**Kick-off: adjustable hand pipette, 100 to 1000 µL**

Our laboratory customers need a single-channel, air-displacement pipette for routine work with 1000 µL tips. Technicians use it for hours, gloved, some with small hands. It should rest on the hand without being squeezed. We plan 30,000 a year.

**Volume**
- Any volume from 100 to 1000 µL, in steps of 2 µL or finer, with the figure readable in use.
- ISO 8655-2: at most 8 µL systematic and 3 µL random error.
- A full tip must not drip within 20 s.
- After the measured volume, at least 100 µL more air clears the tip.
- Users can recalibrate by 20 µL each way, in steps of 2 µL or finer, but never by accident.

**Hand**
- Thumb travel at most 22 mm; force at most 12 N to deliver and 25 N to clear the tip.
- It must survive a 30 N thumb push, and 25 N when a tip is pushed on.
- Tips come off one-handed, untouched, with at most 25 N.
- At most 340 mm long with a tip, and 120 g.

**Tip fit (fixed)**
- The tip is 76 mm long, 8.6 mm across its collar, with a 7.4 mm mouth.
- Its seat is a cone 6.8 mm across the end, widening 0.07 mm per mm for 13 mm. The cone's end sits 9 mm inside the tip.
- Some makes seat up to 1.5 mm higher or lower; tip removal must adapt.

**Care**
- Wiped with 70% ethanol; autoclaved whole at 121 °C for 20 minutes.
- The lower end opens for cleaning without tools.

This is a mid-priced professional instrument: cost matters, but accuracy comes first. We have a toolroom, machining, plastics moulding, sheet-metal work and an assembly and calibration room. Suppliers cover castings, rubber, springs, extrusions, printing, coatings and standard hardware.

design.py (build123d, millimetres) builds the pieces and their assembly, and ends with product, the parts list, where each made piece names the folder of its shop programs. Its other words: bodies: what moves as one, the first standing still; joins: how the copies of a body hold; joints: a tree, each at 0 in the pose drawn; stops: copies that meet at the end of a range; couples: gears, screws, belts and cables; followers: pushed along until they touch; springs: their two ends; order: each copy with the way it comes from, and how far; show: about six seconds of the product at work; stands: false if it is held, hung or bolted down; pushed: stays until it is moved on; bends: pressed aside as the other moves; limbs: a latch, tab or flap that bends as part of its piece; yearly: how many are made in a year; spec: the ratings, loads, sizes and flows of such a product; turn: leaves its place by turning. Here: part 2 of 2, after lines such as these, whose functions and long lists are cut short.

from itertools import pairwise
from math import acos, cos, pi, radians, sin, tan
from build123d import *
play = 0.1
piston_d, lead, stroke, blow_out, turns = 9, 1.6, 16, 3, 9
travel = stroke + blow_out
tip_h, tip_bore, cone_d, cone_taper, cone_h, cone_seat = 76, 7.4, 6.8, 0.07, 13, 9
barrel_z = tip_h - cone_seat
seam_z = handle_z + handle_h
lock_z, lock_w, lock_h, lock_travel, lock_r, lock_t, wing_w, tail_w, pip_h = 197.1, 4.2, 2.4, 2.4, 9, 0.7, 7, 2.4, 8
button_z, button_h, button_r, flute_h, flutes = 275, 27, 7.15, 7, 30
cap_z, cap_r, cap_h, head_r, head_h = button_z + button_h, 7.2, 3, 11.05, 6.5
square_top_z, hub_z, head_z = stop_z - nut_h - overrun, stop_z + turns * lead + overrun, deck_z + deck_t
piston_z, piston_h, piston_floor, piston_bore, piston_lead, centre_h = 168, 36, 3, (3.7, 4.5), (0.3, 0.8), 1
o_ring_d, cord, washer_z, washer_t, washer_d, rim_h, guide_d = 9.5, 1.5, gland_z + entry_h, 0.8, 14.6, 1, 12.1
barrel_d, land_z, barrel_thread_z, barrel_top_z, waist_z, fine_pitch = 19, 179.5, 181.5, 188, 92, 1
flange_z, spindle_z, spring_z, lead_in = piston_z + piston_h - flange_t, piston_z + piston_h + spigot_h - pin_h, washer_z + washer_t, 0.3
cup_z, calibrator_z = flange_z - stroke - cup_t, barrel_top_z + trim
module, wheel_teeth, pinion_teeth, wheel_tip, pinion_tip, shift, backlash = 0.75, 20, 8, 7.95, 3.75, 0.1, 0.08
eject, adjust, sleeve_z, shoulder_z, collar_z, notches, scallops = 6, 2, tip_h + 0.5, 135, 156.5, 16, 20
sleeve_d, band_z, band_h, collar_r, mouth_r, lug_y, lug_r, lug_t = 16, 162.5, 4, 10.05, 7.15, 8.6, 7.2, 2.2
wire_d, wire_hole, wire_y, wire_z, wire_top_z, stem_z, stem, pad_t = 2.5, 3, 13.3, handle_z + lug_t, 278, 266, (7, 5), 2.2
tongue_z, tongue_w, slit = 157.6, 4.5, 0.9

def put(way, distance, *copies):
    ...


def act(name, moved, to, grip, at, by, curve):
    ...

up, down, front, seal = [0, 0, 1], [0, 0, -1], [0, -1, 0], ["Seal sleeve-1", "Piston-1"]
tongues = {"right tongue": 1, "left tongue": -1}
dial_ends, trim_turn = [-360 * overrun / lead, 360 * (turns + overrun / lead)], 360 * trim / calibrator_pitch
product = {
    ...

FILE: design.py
    "stops": [
        {"joint": "plunge", "at": 0, "between": ["Volume nut-1", "Frame-1"]},
        {"joint": "plunge", "at": travel, "between": ["Plunger button-1", "Frame-1"]},
        {"joint": "volume", "at": dial_ends[0], "between": ["Spindle-1", "Volume nut-1"]},
        {"joint": "volume", "at": dial_ends[1], "between": ["Plunger button-1", "Volume nut-1"]},
        *[{"joint": "unlock", "at": end, "between": ["Calibration lock-1", "Handle-1"]} for end in (-lock_travel, 0)],
        {"joint": "calibration", "at": -trim_turn, "between": ["Calibration nut-1", "Counter base-1"]},
        {"joint": "calibration", "at": trim_turn, "between": ["Calibration nut-1", "Barrel-1"]},
        {"joint": "eject", "at": 0, "between": ["Stop ring-1", "Handle-1"]},
        {"joint": "eject", "at": eject, "between": ["Ejector button-1", "Head-1"]},
        {"joint": "ejector height", "at": -360 * adjust / fine_pitch, "between": ["Ejector sleeve-1", "Barrel-1"]},
        {"joint": "ejector height", "at": 360 * adjust / fine_pitch, "between": ["Ejector sleeve-1", "Ejector collar-1"]},
    ],
    "couples": [
        {"follows": "dial", "drive": "volume", "ratio": 1, "between": ["Units ring-1", "Spindle-1"]},
        {"follows": "thousands", "drive": "second carry", "ratio": -pinion_teeth / wheel_teeth, "between": ["Thousands ring-1", "Carry pinion-1"]},
    ],
    "followers": [
        {"joint": "piston", "between": ["Piston-1", "Spindle-1"], "toward": -1},
        {"joint": "blow-out", "between": ["Stop sleeve-1", "Piston-1"], "toward": -1},
        {"joint": "first carry", "between": ["Carry pinion-2", "Tens ring-1"], "pushed": True},
        {"joint": "hundreds", "between": ["Hundreds ring-1", "Carry pinion-2"], "pushed": True},  # always in mesh, 8 to 20
        {"joint": "second carry", "between": ["Carry pinion-1", "Hundreds ring-1"], "pushed": True},
        {"joint": "tip", "between": ["Tip-1", "Ejector sleeve-1"], "pushed": True},
        {"joint": "lock tail", "between": ["lock tail", "Handle-1"], "toward": -1},
        *[{"joint": name, "between": [name, "Ejector collar-1"], "toward": -1} for name in tongues],
    ],
    "limbs": [
        {"name": "lock tail", "of": "Calibration lock-1", "at": [0, lock_t / 2 - lock_r, lock_z + lock_h], "axis": [-1, 0, 0], "range": [0, 4],
         "box": [[-tail_w, -lock_r - 1, lock_h + play], [tail_w, 1 - lock_r, pip_h + 1]]},
        *[{"name": name, "of": "Ejector sleeve-1", "at": [side * 6.5, 0, band_z], "axis": [0, side, 0], "range": [0, 4],
           "box": [[side * 6.5 - 1.2, -tongue_w / 2 - 0.2, tongue_z - 0.2 - sleeve_z], [side * 6.5 + 1.2, tongue_w / 2 + 0.2, band_z - sleeve_z]]}
          for name, side in tongues.items()],
    ],
    "bends": [["Click spring-1", "Units ring-1"]],
    "springs": [
        {"copy": "Return spring-1", "from": ["handle", [0, 0, spring_z]], "to": ["piston", [0, 0, flange_z]]},
        {"copy": "Blow-out spring-1", "from": ["handle", [0, 0, spring_z + rim_h]], "to": ["stop sleeve", [0, 0, cup_z]]},
        {"copy": "Ejector spring-1", "from": ["handle", [0, wire_y, head_z]], "to": ["ejector", [0, wire_y, stem_z]]},
    ],
    "order": [
        {"put": ["Handle-1"]},
        {"put": ["Calibration lock-1"], "path": [[0, 4, 0], [0, 0, 90]]},
        {"group": "plunger", "steps": [{"put": ["Spindle-1"]}, *put(up, 40, "Volume nut-1")]},
        {"group": "counter", "steps": [
            {"put": ["Counter base-1"]},
            *put(up, 30, "Axle-1", "Thousands ring-1", "Carry pinion-1", "Hundreds ring-1", "Carry pinion-2", "Tens ring-1", "Units ring-1", "@plunger"),
            *put([1, 0, 0], 15, "Click spring-1"), *put(up, 70, "Frame-1", "Screw-1")]},
        *put(up, 90, "@counter", "Screw-2", "Screw-3"),
        {"group": "rod", "steps": [{"put": ["Ejector rod-1"]}, *put([-1, 0, 0], 5, "Stop ring-1")]},
        *put(down, 105, "@rod"),
        *put(up, 60, "Ejector spring-1", "Head-1", "Ejector button-1", "Plunger button-1", "Button screw-1", "Cap-1"),
        *put(down, 40, "Calibration nut-1"),
        {"group": "barrel", "steps": [
            {"put": ["Barrel-1"]},
            *put(up, 45, "Seal sleeve-1", "O-ring-1", "Seal washer-1", "Blow-out spring-1", "Stop sleeve-1", "Return spring-1", "Piston-1")]},
        *put(down, 45, "@barrel"),
        {"group": "ejector", "steps": [{"put": ["Ejector collar-1"]}, *put(up, 115, "Ejector sleeve-1")]},
        # The collar is twisted on while the ejector is held down, with its lug clear of the handle
        {"put": ["@ejector"], "from": down, "travel": 125, "turn": {"at": [0, 0, wire_z], "axis": up, "angle": 18}},
        *put(front, 15, "Window-1", "Window surround-1", "Calibration seal-1"),
        *put(down, 15, "Tip-1"),
    ],
    "show": [
        {"move": {"plunge": stroke}, "seconds": 0.8},
        {"move": {"plunge": 0}, "seconds": 0.8},
        {"move": {"plunge": travel}, "seconds": 0.9},
        {"move": {"plunge": 0}, "seconds": 0.6},
        {"move": {"volume": 720}, "seconds": 1.6},
        {"move": {"eject": eject / 4}, "seconds": 0.2},
        {"move": {"eject": eject}, "seconds": 0.8},
        {"move": {"tip": 30}, "seconds": 0.4},
        {"move": {"eject": 0}, "seconds": 0.4},
    ],
    "spec": {
        "size": [25, 55, 305],
        "grams": 100,
        "mates": [["Barrel-1", "tip cone 1000"], ["Tip-1", "tip 1000"]],
        "wetted": ["Tip-1"],
        "meets": ["water", "ethanol", "autoclave"],
        "range_c": [4, 121],
        "work": [{"drive": "plunge", "by": "finger", "out": "piston", "travel": travel},
                 {"drive": "eject", "by": "finger", "out": "tip", "travel": eject - 0.5, "newtons": 15}],
        "loads": [{"joint": "plunge", "newtons": 30}, {"joint": "eject", "newtons": 25}, {"joint": "volume", "newton_metres": 0.05},
                  {"on": "Barrel-1", "newtons": 25, "way": up, "at": [0, 0, barrel_z]}],
        "flows": [{"of": "air", "bar": 0.05, "in": [0, 0, 1], "out": [0, 0, piston_z - 5], "bore": 0.7}],
        "acts": [
            act("volume dial", "volume", 360 * turns, "Plunger button-1", [button_r, 0, cap_z - 3],
                [["Click spring-1", "Units ring-1"], ["Spindle-1", "Volume nut-1"], "Return spring-1"], [[0, 19], [1.5, 23], [2.5, 3], [3.6, 19], [360 * turns, 27]]),
            {**act("tip on", "tip", 0, "Tip-1", [4.3, 0, tip_h - 6], [["Tip-1", "Barrel-1"]], [[cone_seat, 0], [0.5, 0], [0, 15]]), "from": cone_seat},
            act("set the ejector's height", "ejector height", 360, "Ejector sleeve-1", [6.8, 0, shoulder_z + 6],
                [["Ejector sleeve-1", "Ejector collar-1"]], [[0, 17], [2, 60], [3, 13], [15, 13], [16, -23], [18, 17], [20, 60], [360, 60]]),
            act("plunger first stop", "plunge", stroke, "Cap-1", [0, 0, cap_z + cap_h], ["Return spring-1", seal], [[0, 6], [stroke, 10]]),
            {**act("plunger blow-out", "plunge", travel, "Cap-1", [0, 0, cap_z + cap_h], ["Return spring-1", "Blow-out spring-1", seal],
                   [[stroke, 10], [stroke + 0.1, 19], [travel, 22]]), "from": stroke},
            act("tip eject", "eject", eject, "Ejector button-1", [0, 20, seam_z + eject + 7],
                ["Ejector spring-1", ["Tip-1", "Barrel-1"]], [[0, 3], [0.5, 3.2], [0.6, 18], [1.2, 3.5], [eject, 5.3]]),
        ],
    },
}
